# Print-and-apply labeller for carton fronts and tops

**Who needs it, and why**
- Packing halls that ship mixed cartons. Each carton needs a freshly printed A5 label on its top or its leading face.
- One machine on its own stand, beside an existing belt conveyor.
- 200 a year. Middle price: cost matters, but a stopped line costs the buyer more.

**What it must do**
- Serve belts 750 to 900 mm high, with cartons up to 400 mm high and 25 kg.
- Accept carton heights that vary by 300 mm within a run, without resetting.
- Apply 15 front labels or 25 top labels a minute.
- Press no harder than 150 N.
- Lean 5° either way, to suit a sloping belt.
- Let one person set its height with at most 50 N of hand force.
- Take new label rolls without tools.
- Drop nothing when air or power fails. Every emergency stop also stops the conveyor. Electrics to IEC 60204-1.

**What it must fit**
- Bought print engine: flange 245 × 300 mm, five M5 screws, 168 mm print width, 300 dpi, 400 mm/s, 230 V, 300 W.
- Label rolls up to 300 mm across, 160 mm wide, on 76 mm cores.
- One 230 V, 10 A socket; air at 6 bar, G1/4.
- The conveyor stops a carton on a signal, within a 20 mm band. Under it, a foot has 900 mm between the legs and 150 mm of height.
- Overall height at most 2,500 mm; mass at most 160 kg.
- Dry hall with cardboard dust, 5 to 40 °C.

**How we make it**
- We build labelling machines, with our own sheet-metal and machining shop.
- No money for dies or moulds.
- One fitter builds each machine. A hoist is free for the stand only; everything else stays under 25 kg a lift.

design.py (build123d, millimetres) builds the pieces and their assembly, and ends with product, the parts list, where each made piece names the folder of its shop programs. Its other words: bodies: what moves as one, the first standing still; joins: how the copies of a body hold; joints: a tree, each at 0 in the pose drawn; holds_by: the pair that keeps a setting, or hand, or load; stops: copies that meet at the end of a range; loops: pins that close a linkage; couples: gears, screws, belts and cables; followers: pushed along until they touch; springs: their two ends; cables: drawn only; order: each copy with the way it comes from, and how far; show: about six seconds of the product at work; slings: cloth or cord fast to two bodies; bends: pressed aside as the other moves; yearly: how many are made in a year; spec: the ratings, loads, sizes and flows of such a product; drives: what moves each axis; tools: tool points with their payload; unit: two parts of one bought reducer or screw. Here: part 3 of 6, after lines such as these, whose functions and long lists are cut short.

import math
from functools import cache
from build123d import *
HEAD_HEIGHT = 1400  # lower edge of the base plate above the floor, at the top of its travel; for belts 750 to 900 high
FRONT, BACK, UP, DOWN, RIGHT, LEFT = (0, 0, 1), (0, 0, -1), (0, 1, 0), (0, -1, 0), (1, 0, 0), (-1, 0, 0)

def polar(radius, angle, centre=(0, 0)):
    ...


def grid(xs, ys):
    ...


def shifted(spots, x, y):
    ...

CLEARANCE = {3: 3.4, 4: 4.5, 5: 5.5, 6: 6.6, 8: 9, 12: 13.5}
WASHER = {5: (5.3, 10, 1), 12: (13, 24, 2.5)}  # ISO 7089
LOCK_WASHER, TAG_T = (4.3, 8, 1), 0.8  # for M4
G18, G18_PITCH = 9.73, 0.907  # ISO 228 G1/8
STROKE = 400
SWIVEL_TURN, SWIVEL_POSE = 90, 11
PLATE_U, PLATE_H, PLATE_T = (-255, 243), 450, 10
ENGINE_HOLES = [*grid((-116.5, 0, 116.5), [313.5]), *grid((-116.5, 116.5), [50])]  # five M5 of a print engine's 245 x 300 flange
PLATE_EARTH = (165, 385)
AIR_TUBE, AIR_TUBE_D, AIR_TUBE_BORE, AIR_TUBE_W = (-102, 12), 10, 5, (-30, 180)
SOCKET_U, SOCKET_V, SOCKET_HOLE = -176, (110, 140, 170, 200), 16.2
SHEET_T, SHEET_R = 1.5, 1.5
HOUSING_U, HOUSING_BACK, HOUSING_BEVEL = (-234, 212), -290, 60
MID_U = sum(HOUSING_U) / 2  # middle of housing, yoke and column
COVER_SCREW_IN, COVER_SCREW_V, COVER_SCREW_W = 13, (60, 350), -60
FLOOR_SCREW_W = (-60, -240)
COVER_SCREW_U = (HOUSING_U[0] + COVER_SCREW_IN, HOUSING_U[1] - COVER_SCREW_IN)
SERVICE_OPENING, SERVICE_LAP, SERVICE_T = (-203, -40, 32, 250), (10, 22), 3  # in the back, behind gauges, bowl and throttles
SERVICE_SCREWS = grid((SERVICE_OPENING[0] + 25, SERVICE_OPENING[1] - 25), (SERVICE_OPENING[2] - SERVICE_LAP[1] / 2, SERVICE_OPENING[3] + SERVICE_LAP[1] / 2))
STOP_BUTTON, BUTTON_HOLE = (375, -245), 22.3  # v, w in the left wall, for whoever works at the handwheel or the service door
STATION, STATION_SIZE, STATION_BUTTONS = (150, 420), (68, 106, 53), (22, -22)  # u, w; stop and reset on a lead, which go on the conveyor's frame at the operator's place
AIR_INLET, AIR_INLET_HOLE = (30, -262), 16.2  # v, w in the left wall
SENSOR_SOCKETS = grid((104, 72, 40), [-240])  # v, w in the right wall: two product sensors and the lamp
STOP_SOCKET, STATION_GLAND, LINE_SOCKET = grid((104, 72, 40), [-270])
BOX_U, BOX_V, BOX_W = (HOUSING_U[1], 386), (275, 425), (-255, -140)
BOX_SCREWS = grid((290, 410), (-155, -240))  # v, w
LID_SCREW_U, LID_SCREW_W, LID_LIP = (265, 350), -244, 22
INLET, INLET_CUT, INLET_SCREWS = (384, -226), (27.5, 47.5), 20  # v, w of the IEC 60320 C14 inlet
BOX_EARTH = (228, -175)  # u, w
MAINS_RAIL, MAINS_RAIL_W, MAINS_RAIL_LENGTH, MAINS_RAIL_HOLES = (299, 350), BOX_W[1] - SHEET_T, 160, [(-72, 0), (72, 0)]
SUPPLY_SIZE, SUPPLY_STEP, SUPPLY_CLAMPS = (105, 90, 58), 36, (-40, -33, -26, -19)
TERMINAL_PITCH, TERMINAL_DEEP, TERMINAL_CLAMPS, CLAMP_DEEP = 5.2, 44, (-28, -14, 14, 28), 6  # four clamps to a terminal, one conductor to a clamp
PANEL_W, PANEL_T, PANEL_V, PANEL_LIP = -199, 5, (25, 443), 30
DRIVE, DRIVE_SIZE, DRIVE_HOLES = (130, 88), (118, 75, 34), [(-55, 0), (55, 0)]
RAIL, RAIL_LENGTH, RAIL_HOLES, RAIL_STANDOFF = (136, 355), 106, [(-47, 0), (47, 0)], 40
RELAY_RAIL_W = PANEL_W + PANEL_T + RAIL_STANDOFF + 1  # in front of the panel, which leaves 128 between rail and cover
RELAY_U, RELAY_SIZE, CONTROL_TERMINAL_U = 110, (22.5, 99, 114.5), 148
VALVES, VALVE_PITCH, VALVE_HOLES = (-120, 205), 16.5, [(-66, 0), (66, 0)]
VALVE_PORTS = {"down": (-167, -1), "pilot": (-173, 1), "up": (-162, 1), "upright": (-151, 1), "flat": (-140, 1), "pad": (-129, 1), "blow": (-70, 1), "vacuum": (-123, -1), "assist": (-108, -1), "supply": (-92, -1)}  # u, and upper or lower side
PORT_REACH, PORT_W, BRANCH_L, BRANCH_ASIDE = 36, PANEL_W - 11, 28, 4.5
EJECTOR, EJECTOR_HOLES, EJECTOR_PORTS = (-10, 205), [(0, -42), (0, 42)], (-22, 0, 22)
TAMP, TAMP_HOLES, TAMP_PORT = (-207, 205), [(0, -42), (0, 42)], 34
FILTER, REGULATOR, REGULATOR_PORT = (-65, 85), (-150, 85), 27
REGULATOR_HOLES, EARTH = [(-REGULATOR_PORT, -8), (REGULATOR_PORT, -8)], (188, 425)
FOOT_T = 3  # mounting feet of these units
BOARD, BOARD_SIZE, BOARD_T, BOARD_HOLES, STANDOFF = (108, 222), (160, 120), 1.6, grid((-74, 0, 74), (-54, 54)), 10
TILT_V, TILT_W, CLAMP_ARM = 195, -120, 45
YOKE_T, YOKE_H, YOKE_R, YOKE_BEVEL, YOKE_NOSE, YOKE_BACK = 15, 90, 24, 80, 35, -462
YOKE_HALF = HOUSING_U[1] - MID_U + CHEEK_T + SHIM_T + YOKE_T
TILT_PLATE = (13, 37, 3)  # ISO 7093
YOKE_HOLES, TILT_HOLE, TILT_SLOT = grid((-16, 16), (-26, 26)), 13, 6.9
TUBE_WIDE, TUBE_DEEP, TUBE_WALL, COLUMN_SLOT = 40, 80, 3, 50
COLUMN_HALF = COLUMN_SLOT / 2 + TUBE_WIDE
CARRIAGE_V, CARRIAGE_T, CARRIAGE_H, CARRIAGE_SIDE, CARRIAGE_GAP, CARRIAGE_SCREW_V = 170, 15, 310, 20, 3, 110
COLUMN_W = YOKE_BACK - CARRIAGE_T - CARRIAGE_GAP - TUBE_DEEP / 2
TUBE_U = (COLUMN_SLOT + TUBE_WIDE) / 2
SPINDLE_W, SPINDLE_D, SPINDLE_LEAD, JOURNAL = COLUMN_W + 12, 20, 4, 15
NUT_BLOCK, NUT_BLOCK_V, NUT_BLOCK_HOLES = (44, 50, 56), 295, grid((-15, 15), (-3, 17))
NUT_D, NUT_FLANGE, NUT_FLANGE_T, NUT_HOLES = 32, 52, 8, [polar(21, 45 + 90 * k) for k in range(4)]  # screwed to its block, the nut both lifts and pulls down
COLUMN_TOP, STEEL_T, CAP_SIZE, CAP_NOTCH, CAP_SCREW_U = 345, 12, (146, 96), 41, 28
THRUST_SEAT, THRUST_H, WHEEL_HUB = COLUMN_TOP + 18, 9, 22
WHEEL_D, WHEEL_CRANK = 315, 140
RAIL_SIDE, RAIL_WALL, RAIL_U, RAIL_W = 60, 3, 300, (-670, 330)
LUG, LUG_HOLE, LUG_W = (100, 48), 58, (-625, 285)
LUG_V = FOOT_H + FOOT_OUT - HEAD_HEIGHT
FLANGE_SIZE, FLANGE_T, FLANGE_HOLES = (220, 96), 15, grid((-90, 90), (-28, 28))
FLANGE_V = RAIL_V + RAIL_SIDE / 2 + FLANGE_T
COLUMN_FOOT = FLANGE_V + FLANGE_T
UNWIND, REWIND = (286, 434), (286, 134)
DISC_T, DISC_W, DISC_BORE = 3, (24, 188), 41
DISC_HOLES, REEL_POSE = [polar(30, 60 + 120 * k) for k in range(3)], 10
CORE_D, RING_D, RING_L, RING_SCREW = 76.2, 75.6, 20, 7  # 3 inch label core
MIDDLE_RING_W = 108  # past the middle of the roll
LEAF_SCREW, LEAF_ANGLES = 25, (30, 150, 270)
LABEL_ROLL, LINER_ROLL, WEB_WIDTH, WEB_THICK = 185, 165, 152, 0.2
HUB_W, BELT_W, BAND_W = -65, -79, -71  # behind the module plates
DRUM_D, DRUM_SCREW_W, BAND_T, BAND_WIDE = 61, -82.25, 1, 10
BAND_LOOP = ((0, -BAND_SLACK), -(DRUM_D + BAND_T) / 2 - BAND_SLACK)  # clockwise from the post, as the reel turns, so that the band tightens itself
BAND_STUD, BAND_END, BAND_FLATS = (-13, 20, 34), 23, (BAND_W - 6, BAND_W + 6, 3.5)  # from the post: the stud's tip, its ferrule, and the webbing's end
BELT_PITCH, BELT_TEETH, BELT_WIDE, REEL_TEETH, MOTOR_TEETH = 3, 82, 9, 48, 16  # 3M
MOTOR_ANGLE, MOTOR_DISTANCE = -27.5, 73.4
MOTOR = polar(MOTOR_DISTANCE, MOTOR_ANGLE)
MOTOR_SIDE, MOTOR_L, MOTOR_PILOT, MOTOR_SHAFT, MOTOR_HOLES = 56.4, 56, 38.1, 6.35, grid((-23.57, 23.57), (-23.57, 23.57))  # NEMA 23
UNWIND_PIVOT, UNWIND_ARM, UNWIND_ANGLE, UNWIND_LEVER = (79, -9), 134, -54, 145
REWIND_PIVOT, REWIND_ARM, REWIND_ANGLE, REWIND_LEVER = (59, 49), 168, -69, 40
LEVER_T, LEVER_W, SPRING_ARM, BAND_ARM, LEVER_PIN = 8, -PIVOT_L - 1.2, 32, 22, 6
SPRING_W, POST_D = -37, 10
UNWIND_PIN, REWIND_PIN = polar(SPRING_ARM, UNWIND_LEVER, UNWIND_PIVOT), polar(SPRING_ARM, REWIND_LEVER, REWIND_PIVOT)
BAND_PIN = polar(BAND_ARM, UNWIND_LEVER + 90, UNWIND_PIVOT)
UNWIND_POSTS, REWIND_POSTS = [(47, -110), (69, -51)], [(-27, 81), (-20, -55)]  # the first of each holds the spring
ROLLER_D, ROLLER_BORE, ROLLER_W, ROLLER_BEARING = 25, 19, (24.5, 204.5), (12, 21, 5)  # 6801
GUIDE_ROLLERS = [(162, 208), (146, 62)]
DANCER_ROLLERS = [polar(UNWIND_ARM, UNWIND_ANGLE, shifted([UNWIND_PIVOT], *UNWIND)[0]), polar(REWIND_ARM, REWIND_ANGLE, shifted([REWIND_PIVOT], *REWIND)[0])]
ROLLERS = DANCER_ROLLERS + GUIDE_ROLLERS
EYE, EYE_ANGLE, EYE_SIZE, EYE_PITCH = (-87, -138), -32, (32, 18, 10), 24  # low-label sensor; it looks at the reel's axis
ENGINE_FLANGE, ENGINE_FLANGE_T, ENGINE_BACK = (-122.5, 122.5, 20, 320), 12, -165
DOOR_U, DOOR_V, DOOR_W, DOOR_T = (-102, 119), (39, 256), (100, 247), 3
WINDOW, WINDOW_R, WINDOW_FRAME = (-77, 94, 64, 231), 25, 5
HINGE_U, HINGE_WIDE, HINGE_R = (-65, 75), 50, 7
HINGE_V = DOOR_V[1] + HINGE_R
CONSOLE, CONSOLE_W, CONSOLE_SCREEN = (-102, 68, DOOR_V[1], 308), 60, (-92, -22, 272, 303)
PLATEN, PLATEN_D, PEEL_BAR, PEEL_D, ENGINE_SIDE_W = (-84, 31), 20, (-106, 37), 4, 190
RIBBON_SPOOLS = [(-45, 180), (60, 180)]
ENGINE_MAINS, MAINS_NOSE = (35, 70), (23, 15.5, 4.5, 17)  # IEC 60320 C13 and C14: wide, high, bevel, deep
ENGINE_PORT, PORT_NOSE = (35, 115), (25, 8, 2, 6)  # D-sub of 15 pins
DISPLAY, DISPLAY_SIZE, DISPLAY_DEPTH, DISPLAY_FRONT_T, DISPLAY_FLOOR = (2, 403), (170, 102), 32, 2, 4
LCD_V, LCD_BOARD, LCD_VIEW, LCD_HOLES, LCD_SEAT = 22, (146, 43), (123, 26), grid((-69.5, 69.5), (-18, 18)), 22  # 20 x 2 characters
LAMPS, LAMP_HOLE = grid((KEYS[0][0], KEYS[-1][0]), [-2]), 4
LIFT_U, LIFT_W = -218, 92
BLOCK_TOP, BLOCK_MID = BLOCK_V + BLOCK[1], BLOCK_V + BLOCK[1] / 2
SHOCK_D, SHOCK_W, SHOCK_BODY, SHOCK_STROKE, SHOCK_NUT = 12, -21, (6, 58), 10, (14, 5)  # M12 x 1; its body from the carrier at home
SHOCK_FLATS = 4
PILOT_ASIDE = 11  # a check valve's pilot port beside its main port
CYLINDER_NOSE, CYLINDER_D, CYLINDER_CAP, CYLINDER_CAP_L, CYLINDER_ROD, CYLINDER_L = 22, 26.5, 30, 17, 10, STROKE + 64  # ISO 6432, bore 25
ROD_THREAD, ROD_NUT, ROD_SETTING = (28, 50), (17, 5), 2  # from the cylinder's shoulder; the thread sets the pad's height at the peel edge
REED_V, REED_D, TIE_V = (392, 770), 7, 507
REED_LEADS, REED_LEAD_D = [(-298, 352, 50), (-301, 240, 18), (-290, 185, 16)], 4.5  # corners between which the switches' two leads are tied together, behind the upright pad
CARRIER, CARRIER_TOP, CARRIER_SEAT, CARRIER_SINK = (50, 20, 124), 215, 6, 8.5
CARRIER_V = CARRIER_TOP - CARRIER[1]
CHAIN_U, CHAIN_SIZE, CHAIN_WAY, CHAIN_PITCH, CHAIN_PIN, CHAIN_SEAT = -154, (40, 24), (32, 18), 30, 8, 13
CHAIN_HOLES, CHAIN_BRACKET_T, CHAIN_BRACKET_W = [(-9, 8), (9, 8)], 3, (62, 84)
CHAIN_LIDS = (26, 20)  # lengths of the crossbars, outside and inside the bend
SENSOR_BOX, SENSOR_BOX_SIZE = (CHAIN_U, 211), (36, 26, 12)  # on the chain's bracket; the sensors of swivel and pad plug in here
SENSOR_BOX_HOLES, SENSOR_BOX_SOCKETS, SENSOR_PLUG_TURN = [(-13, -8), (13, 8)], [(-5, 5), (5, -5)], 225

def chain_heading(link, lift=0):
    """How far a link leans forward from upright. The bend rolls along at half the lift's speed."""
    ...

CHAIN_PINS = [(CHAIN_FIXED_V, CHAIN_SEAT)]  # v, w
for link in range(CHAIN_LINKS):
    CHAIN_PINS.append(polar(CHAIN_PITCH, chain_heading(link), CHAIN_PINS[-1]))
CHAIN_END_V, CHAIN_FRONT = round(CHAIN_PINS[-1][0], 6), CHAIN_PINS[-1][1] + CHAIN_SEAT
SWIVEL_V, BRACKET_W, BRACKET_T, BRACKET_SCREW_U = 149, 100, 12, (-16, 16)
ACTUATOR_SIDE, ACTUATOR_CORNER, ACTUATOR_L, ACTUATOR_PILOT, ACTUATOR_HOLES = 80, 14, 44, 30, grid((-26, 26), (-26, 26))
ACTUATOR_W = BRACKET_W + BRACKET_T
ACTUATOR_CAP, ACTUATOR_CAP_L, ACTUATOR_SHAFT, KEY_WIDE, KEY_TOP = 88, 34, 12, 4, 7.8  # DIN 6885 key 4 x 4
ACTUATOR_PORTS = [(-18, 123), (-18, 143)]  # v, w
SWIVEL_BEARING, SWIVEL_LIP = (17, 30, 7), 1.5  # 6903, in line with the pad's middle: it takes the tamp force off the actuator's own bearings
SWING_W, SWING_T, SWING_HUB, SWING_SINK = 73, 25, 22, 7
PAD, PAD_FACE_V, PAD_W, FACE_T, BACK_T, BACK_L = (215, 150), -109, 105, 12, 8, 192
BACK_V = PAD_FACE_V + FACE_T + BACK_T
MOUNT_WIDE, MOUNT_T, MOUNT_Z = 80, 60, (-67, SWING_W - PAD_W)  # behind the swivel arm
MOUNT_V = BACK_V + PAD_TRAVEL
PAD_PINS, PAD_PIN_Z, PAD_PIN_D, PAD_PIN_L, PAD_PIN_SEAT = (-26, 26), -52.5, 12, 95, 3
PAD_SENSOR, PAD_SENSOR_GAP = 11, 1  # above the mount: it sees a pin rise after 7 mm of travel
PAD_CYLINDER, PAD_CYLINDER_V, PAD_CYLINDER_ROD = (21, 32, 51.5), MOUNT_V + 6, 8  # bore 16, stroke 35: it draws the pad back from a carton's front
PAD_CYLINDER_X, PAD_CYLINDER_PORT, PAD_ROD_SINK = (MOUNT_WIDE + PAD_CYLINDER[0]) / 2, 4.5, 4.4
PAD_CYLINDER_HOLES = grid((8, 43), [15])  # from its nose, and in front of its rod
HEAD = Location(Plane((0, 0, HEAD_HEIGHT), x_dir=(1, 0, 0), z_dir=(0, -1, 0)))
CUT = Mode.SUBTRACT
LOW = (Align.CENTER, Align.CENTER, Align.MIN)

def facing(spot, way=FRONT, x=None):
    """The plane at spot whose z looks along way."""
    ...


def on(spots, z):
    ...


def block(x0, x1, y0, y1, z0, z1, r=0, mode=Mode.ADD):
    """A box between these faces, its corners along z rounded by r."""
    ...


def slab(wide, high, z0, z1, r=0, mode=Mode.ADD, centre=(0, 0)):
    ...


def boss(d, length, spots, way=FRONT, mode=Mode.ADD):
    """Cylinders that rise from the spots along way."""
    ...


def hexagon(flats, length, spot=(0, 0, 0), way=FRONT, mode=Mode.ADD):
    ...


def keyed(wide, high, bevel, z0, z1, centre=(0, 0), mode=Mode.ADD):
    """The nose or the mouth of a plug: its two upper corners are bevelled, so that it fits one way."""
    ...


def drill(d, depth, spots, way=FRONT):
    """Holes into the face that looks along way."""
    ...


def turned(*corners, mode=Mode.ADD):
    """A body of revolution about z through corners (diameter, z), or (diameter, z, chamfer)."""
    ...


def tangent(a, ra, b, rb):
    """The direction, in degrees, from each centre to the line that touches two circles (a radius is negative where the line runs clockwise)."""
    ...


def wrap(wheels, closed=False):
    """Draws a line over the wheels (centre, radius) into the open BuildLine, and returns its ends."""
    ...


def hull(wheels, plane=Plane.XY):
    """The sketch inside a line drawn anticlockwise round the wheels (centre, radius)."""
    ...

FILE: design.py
def make_tube_plug():
    inside = RAIL_SIDE - 2 * RAIL_WALL
    with BuildPart() as plug:
        slab(RAIL_SIDE, RAIL_SIDE, 0, 5, 2 * RAIL_WALL)
        slab(inside + 0.08, inside + 0.08, -15, 0, RAIL_WALL)  # its ribs are tight in the tube
        slab(inside - 5, inside - 5, -15, 0, 1, CUT)
    return plug.part


def make_spindle():
    d, wheel = JOURNAL - 0.03, THRUST_SEAT + THRUST_H
    top = wheel + WHEEL_HUB - 0.5
    with BuildPart() as spindle:
        turned((0, FLANGE_V + 1), (d, FLANGE_V + 1, 1), (d, COLUMN_FOOT + 4), (SPINDLE_D, COLUMN_FOOT + 4, 1), (SPINDLE_D, COLUMN_TOP - 1.3, 1), (d, COLUMN_TOP - 1.3), (d, top), (12, top), (12, top + 20, 1), (0, top + 20))
        block(6.2, d, -d, d, wheel + 0.5, top, mode=CUT)  # a flat drives it
    return spindle.part


def make_spindle_nut():
    with BuildPart() as nut:
        turned((SPINDLE_D + 0.1, -NUT_FLANGE_T), (NUT_FLANGE, -NUT_FLANGE_T), (NUT_FLANGE, 0), (NUT_D - 0.05, 0), (NUT_D - 0.05, 40, 1), (SPINDLE_D + 0.1, 40))
        slab(NUT_BLOCK[0], NUT_FLANGE + 2, -NUT_FLANGE_T, 40, mode=Mode.INTERSECT)  # two flats
        drill(CLEARANCE[5], NUT_FLANGE_T, on(NUT_HOLES, 0))
    return nut.part


def make_handwheel():
    with BuildPart() as wheel:
        turned((0, 0), (22, 0), (50, 5), (50, 12), (WHEEL_D - 25, 33), (WHEEL_D - 25, 38), (50, WHEEL_HUB), (0, WHEEL_HUB))
        with Locations((0, 0, 35)):
            Torus(WHEEL_D / 2 - 12, 12)
        boss(12, 14, [(WHEEL_CRANK, 0, 38)])
        with Locations((WHEEL_CRANK, 0, 52)):
            Cone(10, 13, 70, align=LOW)
        fillet(wheel.edges().sort_by(Axis.Z)[-1], 6)
        with BuildSketch():  # a bore with a flat
            Circle(JOURNAL / 2)
            with Locations((11.25, 0)):
                Rectangle(10, 20, mode=CUT)
        extrude(amount=WHEEL_HUB, mode=CUT)
        drill(JOURNAL, 0.6, [(0, 0, 0)], BACK)
    return wheel.part


# Print engine, about the head's origin

def make_engine_frame():
    with BuildPart() as frame:
        block(*ENGINE_FLANGE, 0, ENGINE_FLANGE_T, 3)
        block(-106, 106, 30, 302, ENGINE_BACK, 0, 4)  # electronics
        drill(CLEARANCE[5], ENGINE_FLANGE_T, on(ENGINE_HOLES, ENGINE_FLANGE_T))
        block(-100, -5, ENGINE_FLANGE[2], 118, ENGINE_SIDE_W, ENGINE_SIDE_W + 3, 8)  # outer side plate of the mechanism
        for spot, d in (((-15, 105), 10), ((-88, 108), 10), ((-15, 29), 8), ((-52, 80), 10), (PEEL_BAR, PEEL_D)):
            boss(d, ENGINE_SIDE_W + 3 - ENGINE_FLANGE_T, on([spot], ENGINE_FLANGE_T))
        block(PEEL_BAR[0], -95, PEEL_BAR[1] - 6, PEEL_BAR[1] + 1, ENGINE_SIDE_W, ENGINE_SIDE_W + 3)
        boss(12, 180, on(RIBBON_SPOOLS, ENGINE_FLANGE_T))
        drill(8.1, ENGINE_SIDE_W + 1, on([PLATEN], ENGINE_SIDE_W + 3))
        for centre, (wide, high, bevel, deep) in ((ENGINE_MAINS, MAINS_NOSE), (ENGINE_PORT, PORT_NOSE)):  # mains and applicator sockets
            keyed(wide, high, bevel, ENGINE_BACK, ENGINE_BACK + deep + 0.5, centre, CUT)
    return frame.part


def make_engine_plug(nose, wide, high, long):
    """Its nose goes into the socket at z = 0, where the contacts grip it."""
    with BuildPart() as plug:
        keyed(nose[0] + 0.06, nose[1] + 0.06, nose[2], 0, nose[3])
        slab(wide, high, -long, 0, 3)
        turned((0, -long - 12), (9, -long - 12), (12, -long), (0, -long))
    return plug.part


def make_platen():
    with BuildPart() as platen:
        turned((0, 3), (8, 3), (8, ENGINE_FLANGE_T + 0.5), (PLATEN_D, ENGINE_FLANGE_T + 0.5), (PLATEN_D, ENGINE_SIDE_W - 0.5), (8, ENGINE_SIDE_W - 0.5), (8, ENGINE_SIDE_W + 3), (0, ENGINE_SIDE_W + 3))
    return platen.part


def make_print_head():
    nip = PLATEN[1] + PLATEN_D / 2 + 0.6
    with BuildPart() as head:
        with BuildSketch(Plane.XY.offset(ENGINE_FLANGE_T + 6)):
            Polygon((-92, nip), (-80, nip), (-48, nip + 10), (-40, nip + 46), (-62, nip + 48), (-96, nip + 14), align=None)
            with Locations((-52, 80)):
                Circle(5, mode=CUT)
        extrude(amount=ENGINE_SIDE_W - ENGINE_FLANGE_T - 6)
    return head.part


def make_head_latch():
    with BuildPart() as latch:
        extrude(hull([((-28, 58), 12), ((-72, 96), 7)], Plane.XY.offset(ENGINE_SIDE_W + 3)), amount=10, dir=FRONT)
        drill(9, 3, on([(-28, 58), (-72, 96)], ENGINE_SIDE_W + 13))
    return latch.part


def make_ribbon_spool():
    with BuildPart() as spool:
        turned((12, 0), (84, 0), (84, 3), (34, 3), (34, 12), (66, 12), (66, 168), (34, 168), (34, 178), (42, 178), (42, 192, 2), (0, 192), (0, 180), (12, 180))
    return spool.part


def hinge_knuckles(spans, leaf):
    """Knuckles over the spans of each hinge's width, and the leaf, which reaches from the hinge line along w."""
    for u in HINGE_U:
        block(u - HINGE_WIDE / 2, u + HINGE_WIDE / 2, DOOR_V[1], HINGE_V, *sorted(DOOR_W[0] + w * math.copysign(1, leaf) for w in (HINGE_R + 0.5, abs(leaf))))
        for a, b in spans:
            boss(2 * HINGE_R, b - a, [(u + a, HINGE_V, DOOR_W[0])], RIGHT)
            block(u + a, u + b, DOOR_V[1], HINGE_V, *sorted((DOOR_W[0], DOOR_W[0] + leaf)))


def make_engine_hood():
    (left, right), top, t = DOOR_U, DOOR_V[1], DOOR_T
    with BuildPart() as hood:
        block(left, right, top - t, top, ENGINE_FLANGE_T, DOOR_W[0])
        block(right - t, right, 75, top, ENGINE_FLANGE_T, DOOR_W[0])
        block(left, left + t, 135, top, ENGINE_FLANGE_T, DOOR_W[0])
        hinge_knuckles([(-25, -10.2), (10.2, 25)], -28)
        drill(5.1, HINGE_WIDE, [(u + HINGE_WIDE / 2, HINGE_V, DOOR_W[0]) for u in HINGE_U], RIGHT)
    return hood.part


def make_engine_door():
    (left, right), (low, top), (back, front), t = DOOR_U, DOOR_V, DOOR_W, DOOR_T
    with BuildPart() as door:
        block(left, right, low, top, back, front)
        fillet(door.edges().group_by(Axis.Z)[-1], 2.5)
        block(left + t, right - t, low, top - t, back, front - t, mode=CUT)
        block(left, left + t, low, 180, back, front - 30, mode=CUT)  # the labels leave here
        block(right - t, right, low, 75, back, front - 30, mode=CUT)  # the web comes in here
        block(*WINDOW, front - t, front, WINDOW_R, CUT)
        block(*[edge + side * WINDOW_FRAME for edge, side in zip(WINDOW, (-1, 1, -1, 1))], front - 1, front, WINDOW_R + WINDOW_FRAME, CUT)  # a sunk frame round the window
        hinge_knuckles([(-10, 10)], 28)
        boss(5, HINGE_WIDE, [(u - HINGE_WIDE / 2, HINGE_V, back) for u in HINGE_U], RIGHT)
        for u in HINGE_U:  # these lugs stop it when it is open
            block(u - 10, u + 10, HINGE_V, HINGE_V + 11, back, back + 4)
    return door.part


def make_engine_window():
    with BuildPart() as window:
        block(*WINDOW, DOOR_W[1] - DOOR_T, DOOR_W[1] - 1, WINDOW_R)
    return window.part


def make_engine_console():
    with BuildPart() as console:
        block(*CONSOLE, ENGINE_FLANGE_T, CONSOLE_W, 2)
        block(*CONSOLE_SCREEN, CONSOLE_W - 1, CONSOLE_W, 2, CUT)
        for spot in grid((0, 24, 48), (274, 294)):
            slab(17, 12, CONSOLE_W, CONSOLE_W + 1.5, 3, centre=spot)
        boss(5, 1.5, on(grid((CONSOLE_SCREEN[0] - 5, CONSOLE_SCREEN[1] + 5), (283, 293)), CONSOLE_W))
    return console.part


def make_engine_screen():
    with BuildPart() as screen:
        block(*CONSOLE_SCREEN, CONSOLE_W - 1, CONSOLE_W, 2)
    return screen.part


# Drives

def make_cylinder_barrel():
    cap, end = CYLINDER_CAP_L, CYLINDER_L
    with BuildPart() as barrel:
        turned((CYLINDER_ROD + 0.2, -22), (CYLINDER_NOSE, -22, 0.9), (CYLINDER_NOSE, 0), (CYLINDER_CAP, 0, 0.5), (CYLINDER_CAP, cap, 0.5), (CYLINDER_D, cap), (CYLINDER_D, end - cap),
               (CYLINDER_CAP, end - cap, 0.5), (CYLINDER_CAP, end, 0.5), (0, end), (0, end - cap), (25, end - cap), (25, cap), (CYLINDER_ROD + 0.2, cap))
        slab(16, 24, end, end + 12)
        boss(24, 16, [(-8, 0, end + 12)], RIGHT)
        drill(8, 16, [(8, 0, end + 12)], RIGHT)
        drill(G18, 6.5, [(CYLINDER_CAP / 2, 0, z) for z in (cap / 2, end - cap / 2)], RIGHT)
    return barrel.part


def make_cylinder_rod():
    low, high = CYLINDER_CAP_L + STROKE + 0.05, CYLINDER_L - CYLINDER_CAP_L - 0.05
    with BuildPart() as rod:
        turned((0, -ROD_THREAD[1]), (CYLINDER_ROD, -ROD_THREAD[1], 0.75), (CYLINDER_ROD, low), (24.9, low), (24.9, high), (0, high))
    return rod.part


def make_pad_cylinder():
    """Its rod leaves at z = 0; the holes for its screws lie toward -y."""
    wide, deep, long = PAD_CYLINDER
    with BuildPart() as body:
        block(-wide / 2, wide / 2, wide / 2 - deep, wide / 2, 0, long, 1.5)
        boss(16, long - 11, [(0, 0, 7.5)], mode=CUT)
        drill(PAD_CYLINDER_ROD + 0.2, 7.5, [(0, 0, 0)], BACK)
        drill(CLEARANCE[4], wide, [(wide / 2, -y, z) for z, y in PAD_CYLINDER_HOLES], RIGHT)
        drill(5, 4, [(wide / 2, 0, PAD_CYLINDER_PORT)], RIGHT)
        drill(2, wide / 2, [(wide / 2, 0, long - 4.5)], RIGHT)  # the far side of the piston breathes here
    return body.part


def make_pad_cylinder_rod():
    end, d = BACK_V - PAD_CYLINDER_V, PAD_CYLINDER_ROD
    with BuildPart() as rod:
        turned((0, end), (d, end, 0.3), (d, 10), (15.9, 10), (15.9, 15.5), (0, 15.5))
        drill(4, 8, [(0, 0, end)], BACK)
        for side in (-1, 1):  # spanner flats
            block(side * 3.5, side * d, -d, d, end, end + 3, mode=CUT)
    return rod.part


def make_small_elbow():
    """A push-in elbow, M5; the 4 mm hose comes from +x."""
    with BuildPart() as elbow:
        turned((0, -3.5), (5, -3.5, 0.4), (5, 0), (7.6, 0), (7.6, 15.5, 1), (0, 15.5))
        hexagon(8, 4)
        boss(9, 17, [(0, 0, 10.5)], RIGHT)
        drill(4, 13, [(17, 0, 10.5)], RIGHT)
        drill(2, 17, [(17, 0, 10.5)], RIGHT)
        drill(2, 15, [(0, 0, -3.5)], BACK)
    return elbow.part


def make_pilot_branch():
    """A Y whose stem plugs into a 4 mm push-in port at z = 0."""
    outlets = grid([0], (-BRANCH_ASIDE, BRANCH_ASIDE))
    with BuildPart() as branch:
        turned((0, -13), (4.06, -13, 0.3), (4.06, 0), (6, 0), (6, 8), (0, 8))
        extrude(hull([(centre, BRANCH_ASIDE) for centre in outlets], Plane.XY.offset(8)), amount=BRANCH_L - 8, dir=FRONT)
        drill(4, 14, on(outlets, BRANCH_L))
        slab(2.5, 2 * BRANCH_ASIDE + 2, 10, BRANCH_L - 14, mode=CUT)
        drill(2.5, 24, [(0, 0, -13)], BACK)
    return branch.part

def make_elbow(tube, throttle=False):
    """A push-in elbow, G1/8; the hose comes from +x."""
    with BuildPart() as elbow:
        turned((0, -6), (G18, -6, 0.5), (G18, 0), (tube + 6.8, 0), (tube + 6.8, 20.4, 1.5), (0, 20.4))
        hexagon(tube + 7, 5)
        boss(tube + 6.4, 21, [(0, 0, 14)], RIGHT)
        if throttle:
            boss(7, 2.5, [(0, 0, 20.4)])
        drill(tube, 17, [(21, 0, 14)], RIGHT)
        drill(4.2, 21, [(21, 0, 14)], RIGHT)
        drill(4.2, 21, [(0, 0, -6)], BACK)
    return elbow.part


def make_check_valve():
    """A banjo, G1/8; the hose and the pilot hose come from +x."""
    with BuildPart() as valve:
        turned((0, -6), (G18, -6, 0.5), (G18, 0), (12.8, 0), (12.8, 22, 1), (0, 22))
        hexagon(13, 5)
        block(0, 30, -6, PILOT_ASIDE + 4.5, 7.6, 20.4, 1.5)
        boss(7, 2.5, [(0, 0, 22)])  # throttle screw
        boss(5, 2.5, [(16, 8, 20.4)])  # lets the trapped air out by hand
        drill(6, 17, [(30, 0, 14)], RIGHT)
        drill(4, 14, [(30, PILOT_ASIDE, 14)], RIGHT)
        drill(4.2, 30, [(30, 0, 14)], RIGHT)
        drill(4.2, 21, [(0, 0, -6)], BACK)
    return valve.part


def make_shock_absorber():
    low, high = SHOCK_BODY
    with BuildPart() as body:
        turned((3.3, low), (SHOCK_D, low, 0.6), (SHOCK_D, high, 0.6), (0, high), (0, 37), (8.1, 37), (8.1, 30 - SHOCK_STROKE), (3.3, 30 - SHOCK_STROKE))
        for side in (-1, 1):  # spanner flats
            block(side * 5, side * SHOCK_D, -SHOCK_D, SHOCK_D, low, low + SHOCK_FLATS, mode=CUT)
    return body.part


def make_shock_absorber_plunger():
    with BuildPart() as plunger:
        turned((0, 0), (9, 0, 0.8), (9, 5), (3.2, 5), (3.2, 30), (8, 30), (8, 36), (0, 36))
    return plunger.part


def make_union():
    with BuildPart() as union:
        turned((AIR_TUBE_D - 0.08, 16), (17, 16, 1), (17, -2), (12, -4), (12, -18, 1), (6, -18), (6, -2), (4, -2), (4, 0), (AIR_TUBE_D - 0.08, 0))  # its collet bites the tube
    return union.part


def make_air_inlet():
    with BuildPart() as inlet:
        turned((13.16, 14), (18, 14), (18, 0), (16, 0), (16, -14), (13, -14), (13, -18), (8, -18), (8, -2), (6, -2), (6, 3), (13.16, 3))  # G1/4 outside, an 8 mm hose inside
        hexagon(19, 6)
        drill(13.16, 11, [(0, 0, 14)])
        drill(6, 14, [(0, 0, 14)])
    return inlet.part


def make_actuator_body():
    with BuildPart() as body:
        slab(ACTUATOR_SIDE, ACTUATOR_SIDE, 0, ACTUATOR_L, ACTUATOR_CORNER)
        chamfer(body.edges().group_by(Axis.Z)[-1], 1.5)
        boss(ACTUATOR_PILOT - 0.05, 3, [(0, 0, -3)])
        boss(ACTUATOR_CAP - 12, 2, [(0, 0, ACTUATOR_L)])  # carries the cap
        drill(ACTUATOR_SHAFT + 0.06, ACTUATOR_L + 5, [(0, 0, ACTUATOR_L + 2)])
        boss(20.2, 24.2, [(0, 0, 9.9)], mode=CUT)
        drill(6, 14, on(ACTUATOR_HOLES, 0), BACK)
        drill(G18, 6.5, [(ACTUATOR_SIDE / 2, v, w - ACTUATOR_W) for v, w in ACTUATOR_PORTS], RIGHT)
        drill(7, 4, on([polar(47, 45 + 90 * k) for k in range(4)], ACTUATOR_L))
    return body.part


def make_actuator_cap():
    top = ACTUATOR_CAP_L
    with BuildPart() as cap:
        turned((ACTUATOR_CAP - 5, 0), (ACTUATOR_CAP, 0), (ACTUATOR_CAP, top, 3), (72, top), (70, top - 2), (0, top - 2), (0, top - 5), (ACTUATOR_CAP - 5, top - 5))
        turned((ACTUATOR_CAP - 12, 0), (ACTUATOR_CAP - 4, 0), (ACTUATOR_CAP - 4, 2), (ACTUATOR_CAP - 12, 2))
        for y, long in ((-22, 30), (-11, 46), (0, 52), (11, 46), (22, 30)):  # ribs
            slab(long, 4, top - 2, top, 1.9, centre=(0, y))
    return cap.part


def make_actuator_shaft():
    end, shoulder = SWING_W + SWING_SINK + 0.3 - ACTUATOR_W, SWING_W + SWING_T - ACTUATOR_W
    d, collar = ACTUATOR_SHAFT - 0.02, SWIVEL_BEARING[0]
    with BuildPart() as shaft:
        turned((0, end), (d, end, 0.5), (d, shoulder), (collar, shoulder, 0.4), (collar, -3.3), (d, -3.3), (d, 10), (20, 10), (20, 34), (d, 34), (d, ACTUATOR_L + 12), (0, ACTUATOR_L + 12))
        block(0, KEY_TOP - 0.3, 0.04 - KEY_WIDE / 2, KEY_WIDE / 2 - 0.04, end + 1.5, shoulder - 1.5)
        drill(5, 13, [(0, 0, end)], BACK)
    return shaft.part


def make_stepper():
    """The flange lies on z = 0, the body toward +z."""
    with BuildPart() as motor:
        slab(MOTOR_SIDE, MOTOR_SIDE, 0, MOTOR_L)
        chamfer(motor.edges().filter_by(Axis.Z), 3)
        for x, y in MOTOR_HOLES:
            slab(16, 16, 5, MOTOR_L, 4.8, CUT, (x + math.copysign(3.2, x), y + math.copysign(3.2, y)))
        boss(MOTOR_PILOT, 1.6, [(0, 0, -1.6)])
        drill(5.1, 5, on(MOTOR_HOLES, 5))
        drill(MOTOR_SHAFT + 0.05, 46.6, [(0, 0, -1.6)], BACK)
        boss(20.2, 24.2, [(0, 0, 9.9)], mode=CUT)
        block(-MOTOR_SIDE / 2 - 4, -MOTOR_SIDE / 2, -10, 4, MOTOR_L - 16, MOTOR_L - 6)  # plug
    return motor.part


def make_stepper_shaft():
    d = MOTOR_SHAFT
    with BuildPart() as shaft:
        turned((0, -21), (d, -21, 0.3), (d, 10), (20, 10), (20, 34), (d, 34), (d, 44), (0, 44))
        block(d / 2 - 0.5, d, -d, d, -21, -6, mode=CUT)
    return shaft.part


def pitch_radius(teeth):
    return teeth * BELT_PITCH / (2 * math.pi)


def make_pulley(teeth, bore, hub, screw):
    """The hub's end lies on z = 0, the teeth behind it."""
    tip = pitch_radius(teeth) - 0.38
    with BuildPart() as pulley:
        with BuildSketch(Plane.XY.offset(-19)):
            Circle(tip)
            with PolarLocations(tip - 0.3, teeth):
                Circle(1, mode=CUT)
        extrude(amount=10.3)
        boss(2 * tip + 4, 1.2, [(0, 0, -20.2), (0, 0, -8.7)])
        boss(hub, 7.5, [(0, 0, -7.5)])
        drill(bore, 20.2, [(0, 0, 0)])
        drill(screw, hub / 2, [(hub / 2, 0, -3.75)], RIGHT)
    return pulley.part


def make_belt():
    """Round the reel's pulley at the origin and the motor's on x."""
    big, small = pitch_radius(REEL_TEETH), pitch_radius(MOTOR_TEETH)
    loop = lambda out: hull([((0, 0), big + out), ((MOTOR_DISTANCE, 0), small + out)])
    angle, teeth = -tangent((0, 0), big, (MOTOR_DISTANCE, 0), small), []
    arc, run = big * math.radians(180 - angle), math.sqrt(MOTOR_DISTANCE**2 - (big - small) ** 2)
    for k in range(BELT_TEETH // 2 + 1):
        s = k * BELT_PITCH
        if s < arc:
            x, y = polar(big - 0.68, 180 - math.degrees(s / big))
        elif s < arc + run:
            x, y = polar(s - arc, angle - 90, polar(big - 0.68, angle))
        else:
            x, y = polar(small - 0.68, (BELT_TEETH / 2 - k) * 360 / MOTOR_TEETH, (MOTOR_DISTANCE, 0))
        teeth += [(x, y), (x, -y)] if 0 < k < BELT_TEETH / 2 else [(x, 0)]
    with BuildPart() as belt:
        with BuildSketch():
            add(loop(0.8))
            add(loop(-0.37), mode=CUT)
            with Locations(*teeth):
                RegularPolygon(0.85, 8)
        extrude(amount=BELT_WIDE / 2, both=True)
    return belt.part


def make_brake_band():
    """From its stud in the post, round the drum, to the pin on the dancer's lever, which holds its slack end."""
    way = [(UNWIND_POSTS[1], 0), BAND_LOOP, (BAND_PIN, 0)]
    with BuildPart() as band:
        with BuildSketch():
            with BuildLine():
                inner, outer = [wrap([(centre, radius + side * BAND_T / 2) for centre, radius in way]) for side in (-1, 1)]
                for a, b in zip(inner, outer):
                    Line(a, b)
            make_face()
            with Locations(UNWIND_POSTS[1]):
                Circle(BAND_END, mode=CUT)
            with Locations(BAND_PIN):
                Circle(LEVER_PIN / 2 + 0.05 + BAND_T)
                Circle(LEVER_PIN / 2 + 0.05, mode=CUT)
        extrude(amount=BAND_WIDE / 2, both=True)
    return band.part


def make_band_stud():
    """It points along z, from the post toward the drum."""
    tip, root, mouth = BAND_STUD
    with BuildPart() as stud:
        turned((0, tip), (4, tip, 0.4), (4, root), (0, root))
        slab(4, BAND_WIDE, root, mouth)
        slab(BAND_T, BAND_WIDE, BAND_END - 0.1, mouth, mode=CUT)
    return stud.part


def chain_cheeks(inside, outside, square_end=False):
    """A link runs along y from the pin at the origin; the chain bends toward +z."""
    high = CHAIN_SIZE[1]
    for side in (-1, 1):
        with BuildSketch(Plane.YZ.offset(side * inside)) as cheek:
            with Locations((CHAIN_PITCH / 2, 0)):
                SlotCenterToCenter(CHAIN_PITCH, high)
                if square_end:
                    Rectangle(CHAIN_PITCH, high)
            if square_end:
                Rectangle(high, high, align=(Align.MAX, Align.CENTER), mode=CUT)
        extrude(cheek.sketch, amount=side * (outside - inside))
        block(-inside, inside, CHAIN_PITCH / 2 - 5, CHAIN_PITCH / 2 + 5, *sorted((side * CHAIN_WAY[1] / 2, side * high / 2)))  # crossbars
        slab(CHAIN_WAY[0] - 1, CHAIN_LIDS[side > 0], *sorted((side * (high / 2 - 2), side * high / 2)), centre=(0, CHAIN_PITCH / 2))


def make_inner_chain_link():
    half = CHAIN_WAY[0] / 2
    with BuildPart() as link:
        chain_cheeks(half, half + 1.9)
        for way in (LEFT, RIGHT):
            boss(CHAIN_PIN, 3.5, [(way[0] * half, y, 0) for y in (0, CHAIN_PITCH)], way)
    return link.part


def make_outer_chain_link():
    half = CHAIN_SIZE[0] / 2
    with BuildPart() as link:
        chain_cheeks(half - 2, half)
        drill(CHAIN_PIN + 0.1, 2 * half, [(half, y, 0) for y in (0, CHAIN_PITCH)], RIGHT)
    return link.part


def make_chain_end():
    half, floor = CHAIN_SIZE[0] / 2, -CHAIN_WAY[1] / 2
    with BuildPart() as link:
        chain_cheeks(half - 2, half, True)
        block(-half, half, 0, CHAIN_PITCH / 2 + 2, -CHAIN_SEAT, floor)
        drill(CHAIN_PIN + 0.1, 2 * half, [(half, CHAIN_PITCH, 0)], RIGHT)
        drill(4, CHAIN_SEAT + floor, on(CHAIN_HOLES, floor))  # M4 inserts
    return link.part


# Sensors, sockets and controls

def make_reed_switch():
    """It lies on the barrel; the lead leaves downward."""
    with BuildPart() as switch:
        boss(REED_D, 26, [(-(CYLINDER_D + REED_D) / 2, 0, -13)])
        chamfer(switch.edges().filter_by(GeomType.CIRCLE), 0.8)
    return switch.part


def make_switch_band():
    loop = lambda out: hull([((0, 0), CYLINDER_D / 2 + out), ((-(CYLINDER_D + REED_D) / 2, 0), REED_D / 2 + out)], Plane.XY.offset(-3))
    with BuildPart() as band:
        extrude(loop(0.6), amount=6, dir=FRONT)
        extrude(loop(0), amount=6, dir=FRONT, mode=CUT)
    return band.part


def make_cable_tie():
    r, lead = CYLINDER_D / 2, (-CYLINDER_D / 2 - 5, 0)
    with BuildPart() as tie:
        extrude(hull([((0, 0), r + 1), (lead, 3.5)]), amount=3.6, dir=FRONT)
        extrude(hull([((0, 0), r), (lead, 2.5)]), amount=3.6, dir=FRONT, mode=CUT)
        block(lead[0] - 8, lead[0] - 3, -2.5, 2.5, -0.5, 4.1)
        block(lead[0] - 20, lead[0] - 8, -0.5, 0.5, 0, 3.6)  # its tail
    return tie.part


def make_lead_tie():
    pair = lambda out: hull([((side * REED_LEAD_D / 2, 0), REED_LEAD_D / 2 + out) for side in (-1, 1)], Plane.XY.offset(-1.8))
    with BuildPart() as tie:
        extrude(pair(1), amount=3.6, dir=FRONT)
        extrude(pair(0), amount=3.6, dir=FRONT, mode=CUT)
        block(-REED_LEAD_D - 5, -REED_LEAD_D - 0.5, -2.5, 2.5, -2.3, 2.3)
    return tie.part


def make_inductive_sensor():
    with BuildPart() as sensor:
        turned((0, 0), (8, 0, 0.4), (8, 24.5), (6.5, 24.5), (6.5, 26, 0.8), (0, 26))
    return sensor.part


def make_low_label_eye():
    with BuildPart() as eye:
        slab(*EYE_SIZE[:2], 0, EYE_SIZE[2], 2)
        for d, deep in ((3.2, EYE_SIZE[2]), (6, 3)):
            drill(d, deep, on(grid((-EYE_PITCH / 2, EYE_PITCH / 2), [0]), EYE_SIZE[2]))
        drill(6, 0.6, [(x, EYE_SIZE[1] / 2, EYE_SIZE[2] / 2) for x in (-3.5, 3.5)], UP)  # lenses
    return eye.part


def make_socket(pins=5):  # IEC 61076-2-101, M12
    with BuildPart() as socket:
        hexagon(19, 4)
        boss(16, 15, [(0, 0, -15)])
        turned((8.4, -5), (12, -5), (12, 4), (8.4, 4), mode=CUT)
        drill(1, 8, on([(0, 0), *[polar(2.75, 45 + 360 * k / (pins - 1)) for k in range(pins - 1)]], 4))
    return socket.part


def make_plug(angled):
    with BuildPart() as plug:
        turned((8.7, 0), (12, 0), (12, 9), (20, 9, 0.6), (20, 16, 0.6), (17, 16), (17, 35.5, 3), (0, 35.5), (0, 9), (8.7, 9))
        if angled:
            boss(15, 29, [(0, 0, 26)], RIGHT)
    return plug.part


def make_sensor_box():
    with BuildPart() as box:
        slab(*SENSOR_BOX_SIZE[:2], 0, SENSOR_BOX_SIZE[2], 3)
        drill(CLEARANCE[3], SENSOR_BOX_SIZE[2], on(SENSOR_BOX_HOLES, SENSOR_BOX_SIZE[2]))
        drill(8, 7, on(SENSOR_BOX_SOCKETS, SENSOR_BOX_SIZE[2]))
    return box.part


def make_sensor_plug():  # IEC 61076-2-104, M8
    with BuildPart() as plug:
        turned((0, -6), (8, -6, 0.4), (8, 0), (10, 0, 0.3), (10, 14, 1.5), (0, 14))
        boss(7, 16, [(0, 0, 9)], RIGHT)
    return plug.part


def make_key():
    with BuildPart() as key:
        turned((0, -20), (9, -20), (9, -14), (12, -14), (12, 0), (14, 0), (14, 1.5, 0.6), (10, 1.5), (10, 2.5, 0.4), (0, 2.5))
    return key.part


def make_lamp():
    d, barb = LAMP_HOLE - 0.1, -DISPLAY_FRONT_T - 0.05
    with BuildPart() as lamp:
        turned((0, -8), (d - 0.4, -8), (LAMP_HOLE + 0.6, barb), (d, barb), (d, 0), (5.5, 0), (5.5, 0.8, 0.3), (3, 0.8), (3, 2.2, 0.8), (0, 2.2))
    return lamp.part


def make_lcd():
    with BuildPart() as lcd:
        slab(*LCD_BOARD, 0, 1.6)
        slab(130, 35, 1.6, 9.6)
        slab(*LCD_VIEW, 8.6, 9.6, mode=CUT)
        slab(42, 18, -9, 0, centre=(-25, 4))  # I2C adapter
        drill(3.4, 1.6, on(LCD_HOLES, 1.6))
    return lcd.part


def make_lcd_screen():
    with BuildPart() as screen:
        slab(*LCD_VIEW, 8.6, 9.6)
    return screen.part


def make_mains_inlet():
    with BuildPart() as inlet:
        slab(50, 51.5, 0, 3, 6)
        slab(INLET_CUT[0] - 0.4, INLET_CUT[1] - 0.4, -24, 0, 2)
        slab(24, 18, -13, 3, 2, CUT, (0, -13.5))
        for x, y in ((-7, -15), (0, -11), (7, -15)):
            slab(2, 4, -13, 0, centre=(x, y))
            slab(0.8, 4.8, -32, -24, centre=(x, y))
        slab(20, 13, 3, 6.5, 1, centre=(0, 15))  # rocker
        slab(22, 7, 3, 4, 1, centre=(0, 1.5))  # fuse drawer
        drill(CLEARANCE[3], 3, on(grid((-INLET_SCREWS, INLET_SCREWS), [0]), 3))
    return inlet.part


def make_stop_button():
    with BuildPart() as button:
        turned((0, -45), (20, -45), (20, -13), (22, -13), (22, 0), (29.5, 0), (29.5, 11), (24, 11), (24, 20), (40, 26), (40, 39, 4), (0, 39))
    return button.part


def make_reset_button():
    with BuildPart() as button:
        turned((0, -45), (20, -45), (20, -13), (22, -13), (22, 0), (29.5, 0), (29.5, 11, 1), (23.5, 11), (23.5, 9), (22.5, 9), (22.5, 11), (0, 11))
    return button.part


def make_stop_station():
    wide, long, high = STATION_SIZE
    with BuildPart() as station:
        slab(wide, long, 0, high, 6)
        chamfer(station.edges().group_by(Axis.Z)[-1], 2)
        drill(22, 46, on(grid([0], STATION_BUTTONS), high))
        drill(7, 4, on(grid((7 - wide / 2, wide / 2 - 7), (7 - long / 2, long / 2 - 7)), high))  # the lid's screws
        hexagon(15, 5, (0, long / 2, 14), UP)  # gland
        boss(14, 16, [(0, long / 2, 14)], UP)
    return station.part


# On the equipment panel and in the connection box; they stand toward -z

def feet(holes, wide):
    (x0, y0), (x1, y1) = holes
    block(x0 - 6, x1 + 6, y0 - wide, y1 + wide, -FOOT_T, 0, 2)
    drill(CLEARANCE[4], FOOT_T, on(holes, 0))


def make_stepper_drive():
    long, wide, high = DRIVE_SIZE
    with BuildPart() as drive:
        feet(DRIVE_HOLES, wide / 2)
        slab(long - 20, wide, -high, 0, 2)
        for x in (-24, 24):
            slab(34, 9, -20, -8, centre=(x, wide / 2 + 4.5))
    return drive.part


def make_din_rail(length, holes):  # EN 60715, 35 x 7.5
    half = [(13.5, 0), (13.5, -6.5), (17.5, -6.5), (17.5, -7.5), (12.5, -7.5), (12.5, -1)]
    with BuildPart() as rail:
        with BuildSketch(Plane.YZ):
            Polygon(*half, *[(-y, z) for y, z in half[::-1]], align=None)
        extrude(amount=length / 2, both=True)
        drill(CLEARANCE[4], 1, on(holes, 0))
    return rail.part


def rail_unit(wide, high, deep):
    slab(wide, high, -deep, -4.5)
    slab(wide, 35, -7.5, -6.5, mode=CUT)
    slab(wide, 33.8, -6.5, -4.5, mode=CUT)


def make_power_supply():
    wide, high, deep = SUPPLY_SIZE
    with BuildPart() as supply:
        rail_unit(wide, high, deep)
        for y in (-37, 37):  # mains terminals on the upper step, 24 V on the lower
            slab(wide, 16, -deep, -SUPPLY_STEP, mode=CUT, centre=(0, y))
            drill(4, CLAMP_DEEP, on(grid(SUPPLY_CLAMPS, [y]), -SUPPLY_STEP), BACK)
    return supply.part


def make_safety_relay():
    wide, high, deep = RELAY_SIZE
    with BuildPart() as relay:
        rail_unit(wide, high, deep + 7.5)
        for side in (-1, 1):
            slab(wide, 16, -deep - 7.5, -95, mode=CUT, centre=(0, side * (high / 2 - 8)))
    return relay.part


def make_contactor():
    with BuildPart() as contactor:
        rail_unit(17.5, 85, 65)
        for y in (-33, 33):
            slab(17.5, 20, -65, -46, mode=CUT, centre=(0, y))
    return contactor.part


def make_terminals(names):
    with BuildPart() as terminals:
        rail_unit(len(names) * TERMINAL_PITCH + 2.2, 72, TERMINAL_DEEP)
        drill(3.6, CLAMP_DEEP, on(grid([terminal_place(names, name) for name in names], TERMINAL_CLAMPS), -TERMINAL_DEEP), BACK)
    return terminals.part


def terminal_place(names, name):
    return TERMINAL_PITCH * (names.index(name) - (len(names) - 1) / 2)


def make_ring_terminal():
    with BuildPart() as tag:
        boss(8, TAG_T, [(0, 0, 0)])
        block(-2, 2, 0, 8, 0, TAG_T)
        boss(4, 9, [(0, 7, 2)], UP)
        drill(4.3, TAG_T, [(0, 0, TAG_T)])
    return tag.part


def make_valve_terminal():
    with BuildPart() as valves:
        feet(VALVE_HOLES, 15)
        slab(120, 60, -22, 0)
        for k in range(-3, 4):
            slab(VALVE_PITCH - 1.5, 60, -48, -22, 1.5, centre=(k * VALVE_PITCH, 0))
        for u, side in VALVE_PORTS.values():
            boss(10.5, 6, [(u - VALVES[0], 30 * side, -11)], (0, side, 0))
        boss(8, 9, [(k * VALVE_PITCH, -18, -48) for k in (-3, 1, 3)], BACK)  # throttle knobs
        drill(4, 14, [(VALVE_PORTS["pilot"][0] - VALVES[0], PORT_REACH, -11)], UP)
        block(20, 38, 30, 36, -17, -5)  # plug for the coils
    return valves.part


def make_ejector():
    with BuildPart() as ejector:
        feet(EJECTOR_HOLES, 6)
        slab(20, 70, -26, 0, 2)
        boss(13, 6, [(0, y, -32) for y in EJECTOR_PORTS])
        boss(16, 20, [(-10, -8, -15)], LEFT)  # vacuum filter
    return ejector.part


def make_regulator(bowl):
    with BuildPart() as regulator:
        feet(REGULATOR_HOLES, 8)
        block(-20, 20, -16, 24, -42, 0, 3)
        boss(28, 24, [(0, 24, -21)], UP)  # knob
        boss(34, bowl, [(0, -16, -21)], DOWN)
        boss(40, 22, [(0, 4, -64)])  # gauge
        drill(35, 1.5, [(0, 4, -64)], BACK)
        for side in (-1, 1):  # push-in elbows
            boss(12, 12, [(side * 20, 12, -11)], (side, 0, 0))
            boss(12.8, 26, [(side * REGULATOR_PORT, 5, -11)], UP)
    return regulator.part


def make_tamp_regulator():
    with BuildPart() as regulator:
        feet(TAMP_HOLES, 6)
        slab(22, 2 * TAMP_PORT - 12, -24, 0, 2)
        for way in (UP, DOWN):
            boss(10.5, 6, [(0, way[1] * (TAMP_PORT - 6), -11)], way)
        boss(16, 14, [(0, 0, -24)], BACK)  # sealed cap over its setting
    return regulator.part


# What it works on

def make_roll(d):
    with BuildPart() as roll:
        turned((CORE_D, 0), (d, 0), (d, WEB_WIDTH), (CORE_D, WEB_WIDTH))
    return roll.part


def make_web():
    """From the label roll over the dancer and two rollers to the peel edge, and back over the second dancer to the liner roll."""
    r, (upper, lower) = ROLLER_D / 2, DANCER_ROLLERS
    way = [(UNWIND, -LABEL_ROLL / 2), (upper, -r), (GUIDE_ROLLERS[0], r), (GUIDE_ROLLERS[1], -r), (PLATEN, PLATEN_D / 2), (PEEL_BAR, PEEL_D / 2), (PLATEN, PLATEN_D / 2), (lower, r), (REWIND, -LINER_ROLL / 2)]
    with BuildPart() as web:
        with BuildSketch():
            with BuildLine():
                inner, outer = [wrap([(centre, radius + math.copysign(0.12, radius) + side * WEB_THICK / 2) for centre, radius in way]) for side in (-1, 1)]
                for a, b in zip(inner, outer):
                    Line(a, b)
            make_face()
        extrude(amount=WEB_WIDTH, dir=FRONT)
    return web.part


# Placing

def at(u, v, w, way=FRONT, x=None, turn=0):
    """A place in the head's frame, with the piece's z along way."""
    return HEAD * Location(facing((u, v, w), way, x)) * Rot(0, 0, turn)


def within(frame, spots, way=FRONT, x=None):
    """Places given in the frame of another piece."""
    return [frame * Location(facing(spot, way, x)) for spot in spots]


def world(u, v, w):
    return [u, -w, HEAD_HEIGHT + v]


ORIGIN = at(0, 0, 0)
CARRIAGE_AT, YOKE_AT = at(MID_U, CARRIAGE_V, COLUMN_W), at(MID_U, TILT_V, TILT_W)
UNWIND_AT, REWIND_AT = at(*UNWIND, 0), at(*REWIND, 0)
REELS = [at(*UNWIND, 0, turn=REEL_POSE), at(*REWIND, 0, turn=REEL_POSE)]
PIVOTS = shifted([UNWIND_PIVOT], *UNWIND) + shifted([REWIND_PIVOT], *REWIND)
LEVERS = [at(*PIVOTS[0], 0, turn=UNWIND_LEVER), at(*PIVOTS[1], 0, turn=REWIND_LEVER)]
POSTS = shifted(UNWIND_POSTS, *UNWIND) + shifted(REWIND_POSTS, *REWIND)
PINS = shifted([UNWIND_PIN, BAND_PIN], *UNWIND) + shifted([REWIND_PIN], *REWIND)
SPRINGS = [at(*post, SPRING_W, (*(Vector(*pin) - Vector(*post)).normalized(),), FRONT) * Pos(0, 0, POST_D / 2) for post, pin in zip(POSTS[::2], PINS[::2])]  # from the post to the pin
BAND_POST_AT = at(*POSTS[1], 0, turn=tangent(UNWIND_POSTS[1], 0, *BAND_LOOP) + 90)  # x toward the drum
BAND_STUD_AT = BAND_POST_AT * Location(facing((0, 0, BAND_W), RIGHT))
MOTOR_AT = at(*shifted([MOTOR], *REWIND)[0], 0, turn=MOTOR_ANGLE)
DISPLAY_AT, PANEL_AT, BLOCK_AT, CARRIER_AT = at(*DISPLAY, 0), at(0, 0, PANEL_W), at(LIFT_U, BLOCK_MID, LIFT_W), at(LIFT_U, CARRIER_V, LIFT_W)
SWIVEL_AT = at(LIFT_U, SWIVEL_V, 0, turn=-SWIVEL_POSE)
PAD_AT = SWIVEL_AT * Pos(0, 0, PAD_W)
INLET_AT = at(BOX_U[1], *INLET, RIGHT)
LUGS = [at(MID_U + side * RAIL_U, LUG_V, w, UP, (side, 0, 0)) for side in (-1, 1) for w in LUG_W]
TILT_BOLTS = [at(MID_U + side * YOKE_HALF, TILT_V, TILT_W - back, (side, 0, 0)) for side in (-1, 1) for back in (0, CLAMP_ARM)]
COLUMN_BOLTS = [at(MID_U + u, COLUMN_FOOT, COLUMN_W + w, UP) for u, w in FLANGE_HOLES]
YOKE_BOLTS = within(YOKE_AT, on(YOKE_HOLES, YOKE_BACK + YOKE_T - TILT_W))
COVER_SCREWS = [place for u in COVER_SCREW_U for place in (*[at(u, v, HOUSING_BACK, BACK) for v in COVER_SCREW_V], at(u, PLATE_H, COVER_SCREW_W, UP), *[at(u, 0, w, DOWN) for w in FLOOR_SCREW_W])]
BOX_FIXINGS = [at(BOX_U[0] - SHEET_T, v, w, LEFT) for v, w in BOX_SCREWS]
LID_FIXINGS = [at(u, v + way[1] * SHEET_T, LID_SCREW_W, way) for v, way in zip(BOX_V, (DOWN, UP)) for u in LID_SCREW_U]
BEHIND_TWO_SHEETS = Pos(0, 0, -2 * SHEET_T) * Rot(180, 0, 0)
SOCKETS = [*[at(SOCKET_U, v, -PLATE_T) for v in SOCKET_V], *[at(HOUSING_U[1], v, w, RIGHT) for v, w in (*SENSOR_SOCKETS, STOP_SOCKET, LINE_SOCKET)]]
GLAND_AT, AIR_INLET_AT = at(HOUSING_U[1], *STATION_GLAND, RIGHT), at(HOUSING_U[0], *AIR_INLET, LEFT)
ON_WASHER, ON_TILT_PLATE = Pos(0, 0, WASHER[12][2]), Pos(0, 0, TILT_PLATE[2])
SERVICE_FIXINGS = within(ORIGIN, on(SERVICE_SCREWS, HOUSING_BACK - SERVICE_T), BACK)
STOP_AT, STATION_AT = at(HOUSING_U[0], *STOP_BUTTON, LEFT), at(STATION[0], -HEAD_HEIGHT, STATION[1], UP)
SHOCK_AT = at(LIFT_U, CARRIER_TOP, LIFT_W + SHOCK_W, UP)
EARTHS = [at(*EARTH, PANEL_W, BACK), at(*PLATE_EARTH, -PLATE_T, BACK, LEFT), at(BOX_EARTH[0], BOX_V[0] + SHEET_T, BOX_EARTH[1], UP)]
ON_LOCK_WASHER, ON_TAG = Pos(0, 0, LOCK_WASHER[2]), Pos(0, 0, LOCK_WASHER[2] + TAG_T)
CHAIN_END_SCREWS = within(ORIGIN, on(shifted(CHAIN_HOLES, CHAIN_U, CHAIN_END_V), CHAIN_FRONT + CHAIN_BRACKET_T))
GIBS = [*[at(MID_U + u, CARRIAGE_V, COLUMN_W - TUBE_DEEP / 2 - CARRIAGE_GAP, BACK) for u in (-TUBE_U, TUBE_U)],  # on the carriage's inner faces, looking out
        *[at(MID_U + side * (COLUMN_HALF + CARRIAGE_GAP), CARRIAGE_V, COLUMN_W, (side, 0, 0), FRONT) for side in (-1, 1)]]
BOARD_AT = at(*BOARD, PANEL_W - STANDOFF, BACK, LEFT)
RAIL_AT, MAINS_RAIL_AT = at(*RAIL, RELAY_RAIL_W), at(*MAINS_RAIL, MAINS_RAIL_W)
SPINDLE_NUT_AT = at(MID_U, NUT_BLOCK_V - NUT_BLOCK[1] / 2, SPINDLE_W, UP)
SENSOR_BOX_W = CHAIN_FRONT + CHAIN_BRACKET_T
SENSOR_BOX_AT = at(*SENSOR_BOX, SENSOR_BOX_W)
PAD_CYLINDER_AT = PAD_AT * Location(facing((PAD_CYLINDER_X, PAD_CYLINDER_V, PAD_PIN_Z), UP))
RINGS = [place for reel in REELS for place in (reel * Pos(0, 0, DISC_W[0] + DISC_T), reel * Pos(0, 0, DISC_W[1]) * Rot(180, 0, 0))]
MIDDLE_RINGS = [reel * Pos(0, 0, MIDDLE_RING_W) for reel in REELS]
LEAVES = [ring * Rot(0, 0, angle) * Rot(180, 0, 0) for ring in MIDDLE_RINGS for angle in LEAF_ANGLES]
LEAD_TIES = [at(*(Vector(a) + (Vector(b) - Vector(a)) * share), tuple((Vector(b) - Vector(a)).normalized())) for (a, b), share in ((REED_LEADS[:2], 0.25), (REED_LEADS[:2], 0.85), (REED_LEADS[1:], 0.45))]
PAD_SENSOR_AT = PAD_AT * Location(facing((0, MOUNT_V + MOUNT_T + PAD_SENSOR, PAD_PIN_Z), RIGHT))
LINKS = [at(CHAIN_U, v, w) * Rot(chain_heading(k), 0, 0) for k, (v, w) in enumerate(CHAIN_PINS[:-1])]
ROLLER_BEARINGS = [at(*spot, w) for spot in ROLLERS for w in (ROLLER_W[0], ROLLER_W[1] - ROLLER_BEARING[2])]


# The product

ALU, SHEET_ALU, STEEL, STAINLESS, C45, ACETAL = "aluminium 6061-T6", "aluminium 5052-H32", "mild steel S235", "stainless steel 304", "steel C45", "acetal (POM)"
ENGINE = "thermal transfer print engine, 168 mm, 300 dpi, 400 mm/s, 230 V 300 W, with platen stepper motor and torque hinges"
CYLINDER = "round air cylinder 25 x 400, magnetic piston, cushioned, 295 N at 6 bar"
ACTUATOR = "pneumatic vane rotary actuator 25, 5 N m at 6 bar, with ball bearings, adjustable cushioned stops and two end position sensors"
PULL_CYLINDER = "compact air cylinder 16 x 35, female rod, used single-acting, pulls 90 N at 6 bar"
STEPPER = "hybrid stepper motor with plug, 56 mm frame, 2.8 A, 1.2 N m"

LEAD_SCREW = "trapezoidal lead screw Tr20x4 with machined ends and bronze flange nut, self-locking"
SHOCK_ABSORBER = "hydraulic shock absorber M12 x 1, stroke 10, self-compensating, 9 J a stroke"
BRAKE_BAND = "brake band of woven friction webbing 10 x 1, with a sewn eye and a riveted M4 stud"
THRUST_BEARING = "banded thrust ball bearing 15 x 28 x 9"
PLUNGER = "ball plunger M6 x 15, socket, steel, 7 to 14 N"
CHAIN = "cable chain 18 x 32, R 48, of inner and outer links with two ends"
M12_SOCKET = "M12 A panel socket with leads, 5 pins, 60 V, 4 A"
STOP_STATION = "control station IP65 with a two-channel emergency stop, a reset button and a cable gland, 24 V"
INDUCTIVE = "inductive proximity sensor M8 x 1, 24 V, flush, 3 mm on steel and aluminium alike, with lead"
LCD = "character LCD module 2002 large, 20 x 2, 146 x 43, 5 V, with I2C adapter and two lamp outputs"
X, Y, Z = [1, 0, 0], [0, 1, 0], [0, 0, 1]
AHEAD, BEHIND, ABOVE, BELOW, TO_RIGHT, TO_LEFT = [0, -1, 0], Y, Z, [0, 0, -1], X, [-1, 0, 0]


def made(folder, material, finish, **more):
    return {"folder": folder, "material": material, "finish": finish, **more}


def bought(name, finish=None, grams=None, material=None, **more):
    entry = {"bought": name, **{key: value for key, value in (("finish", finish), ("grams", grams), ("material", material)) if value}, **more}
    return {**entry, "threads": [thread for some in more["threads"] for thread in some]} if "threads" in more else entry


def male(d, pitch, z0, z1):
    return [{"male": True, "d": d, "pitch": pitch, "from": [0, 0, z0], "to": [0, 0, z1]}]
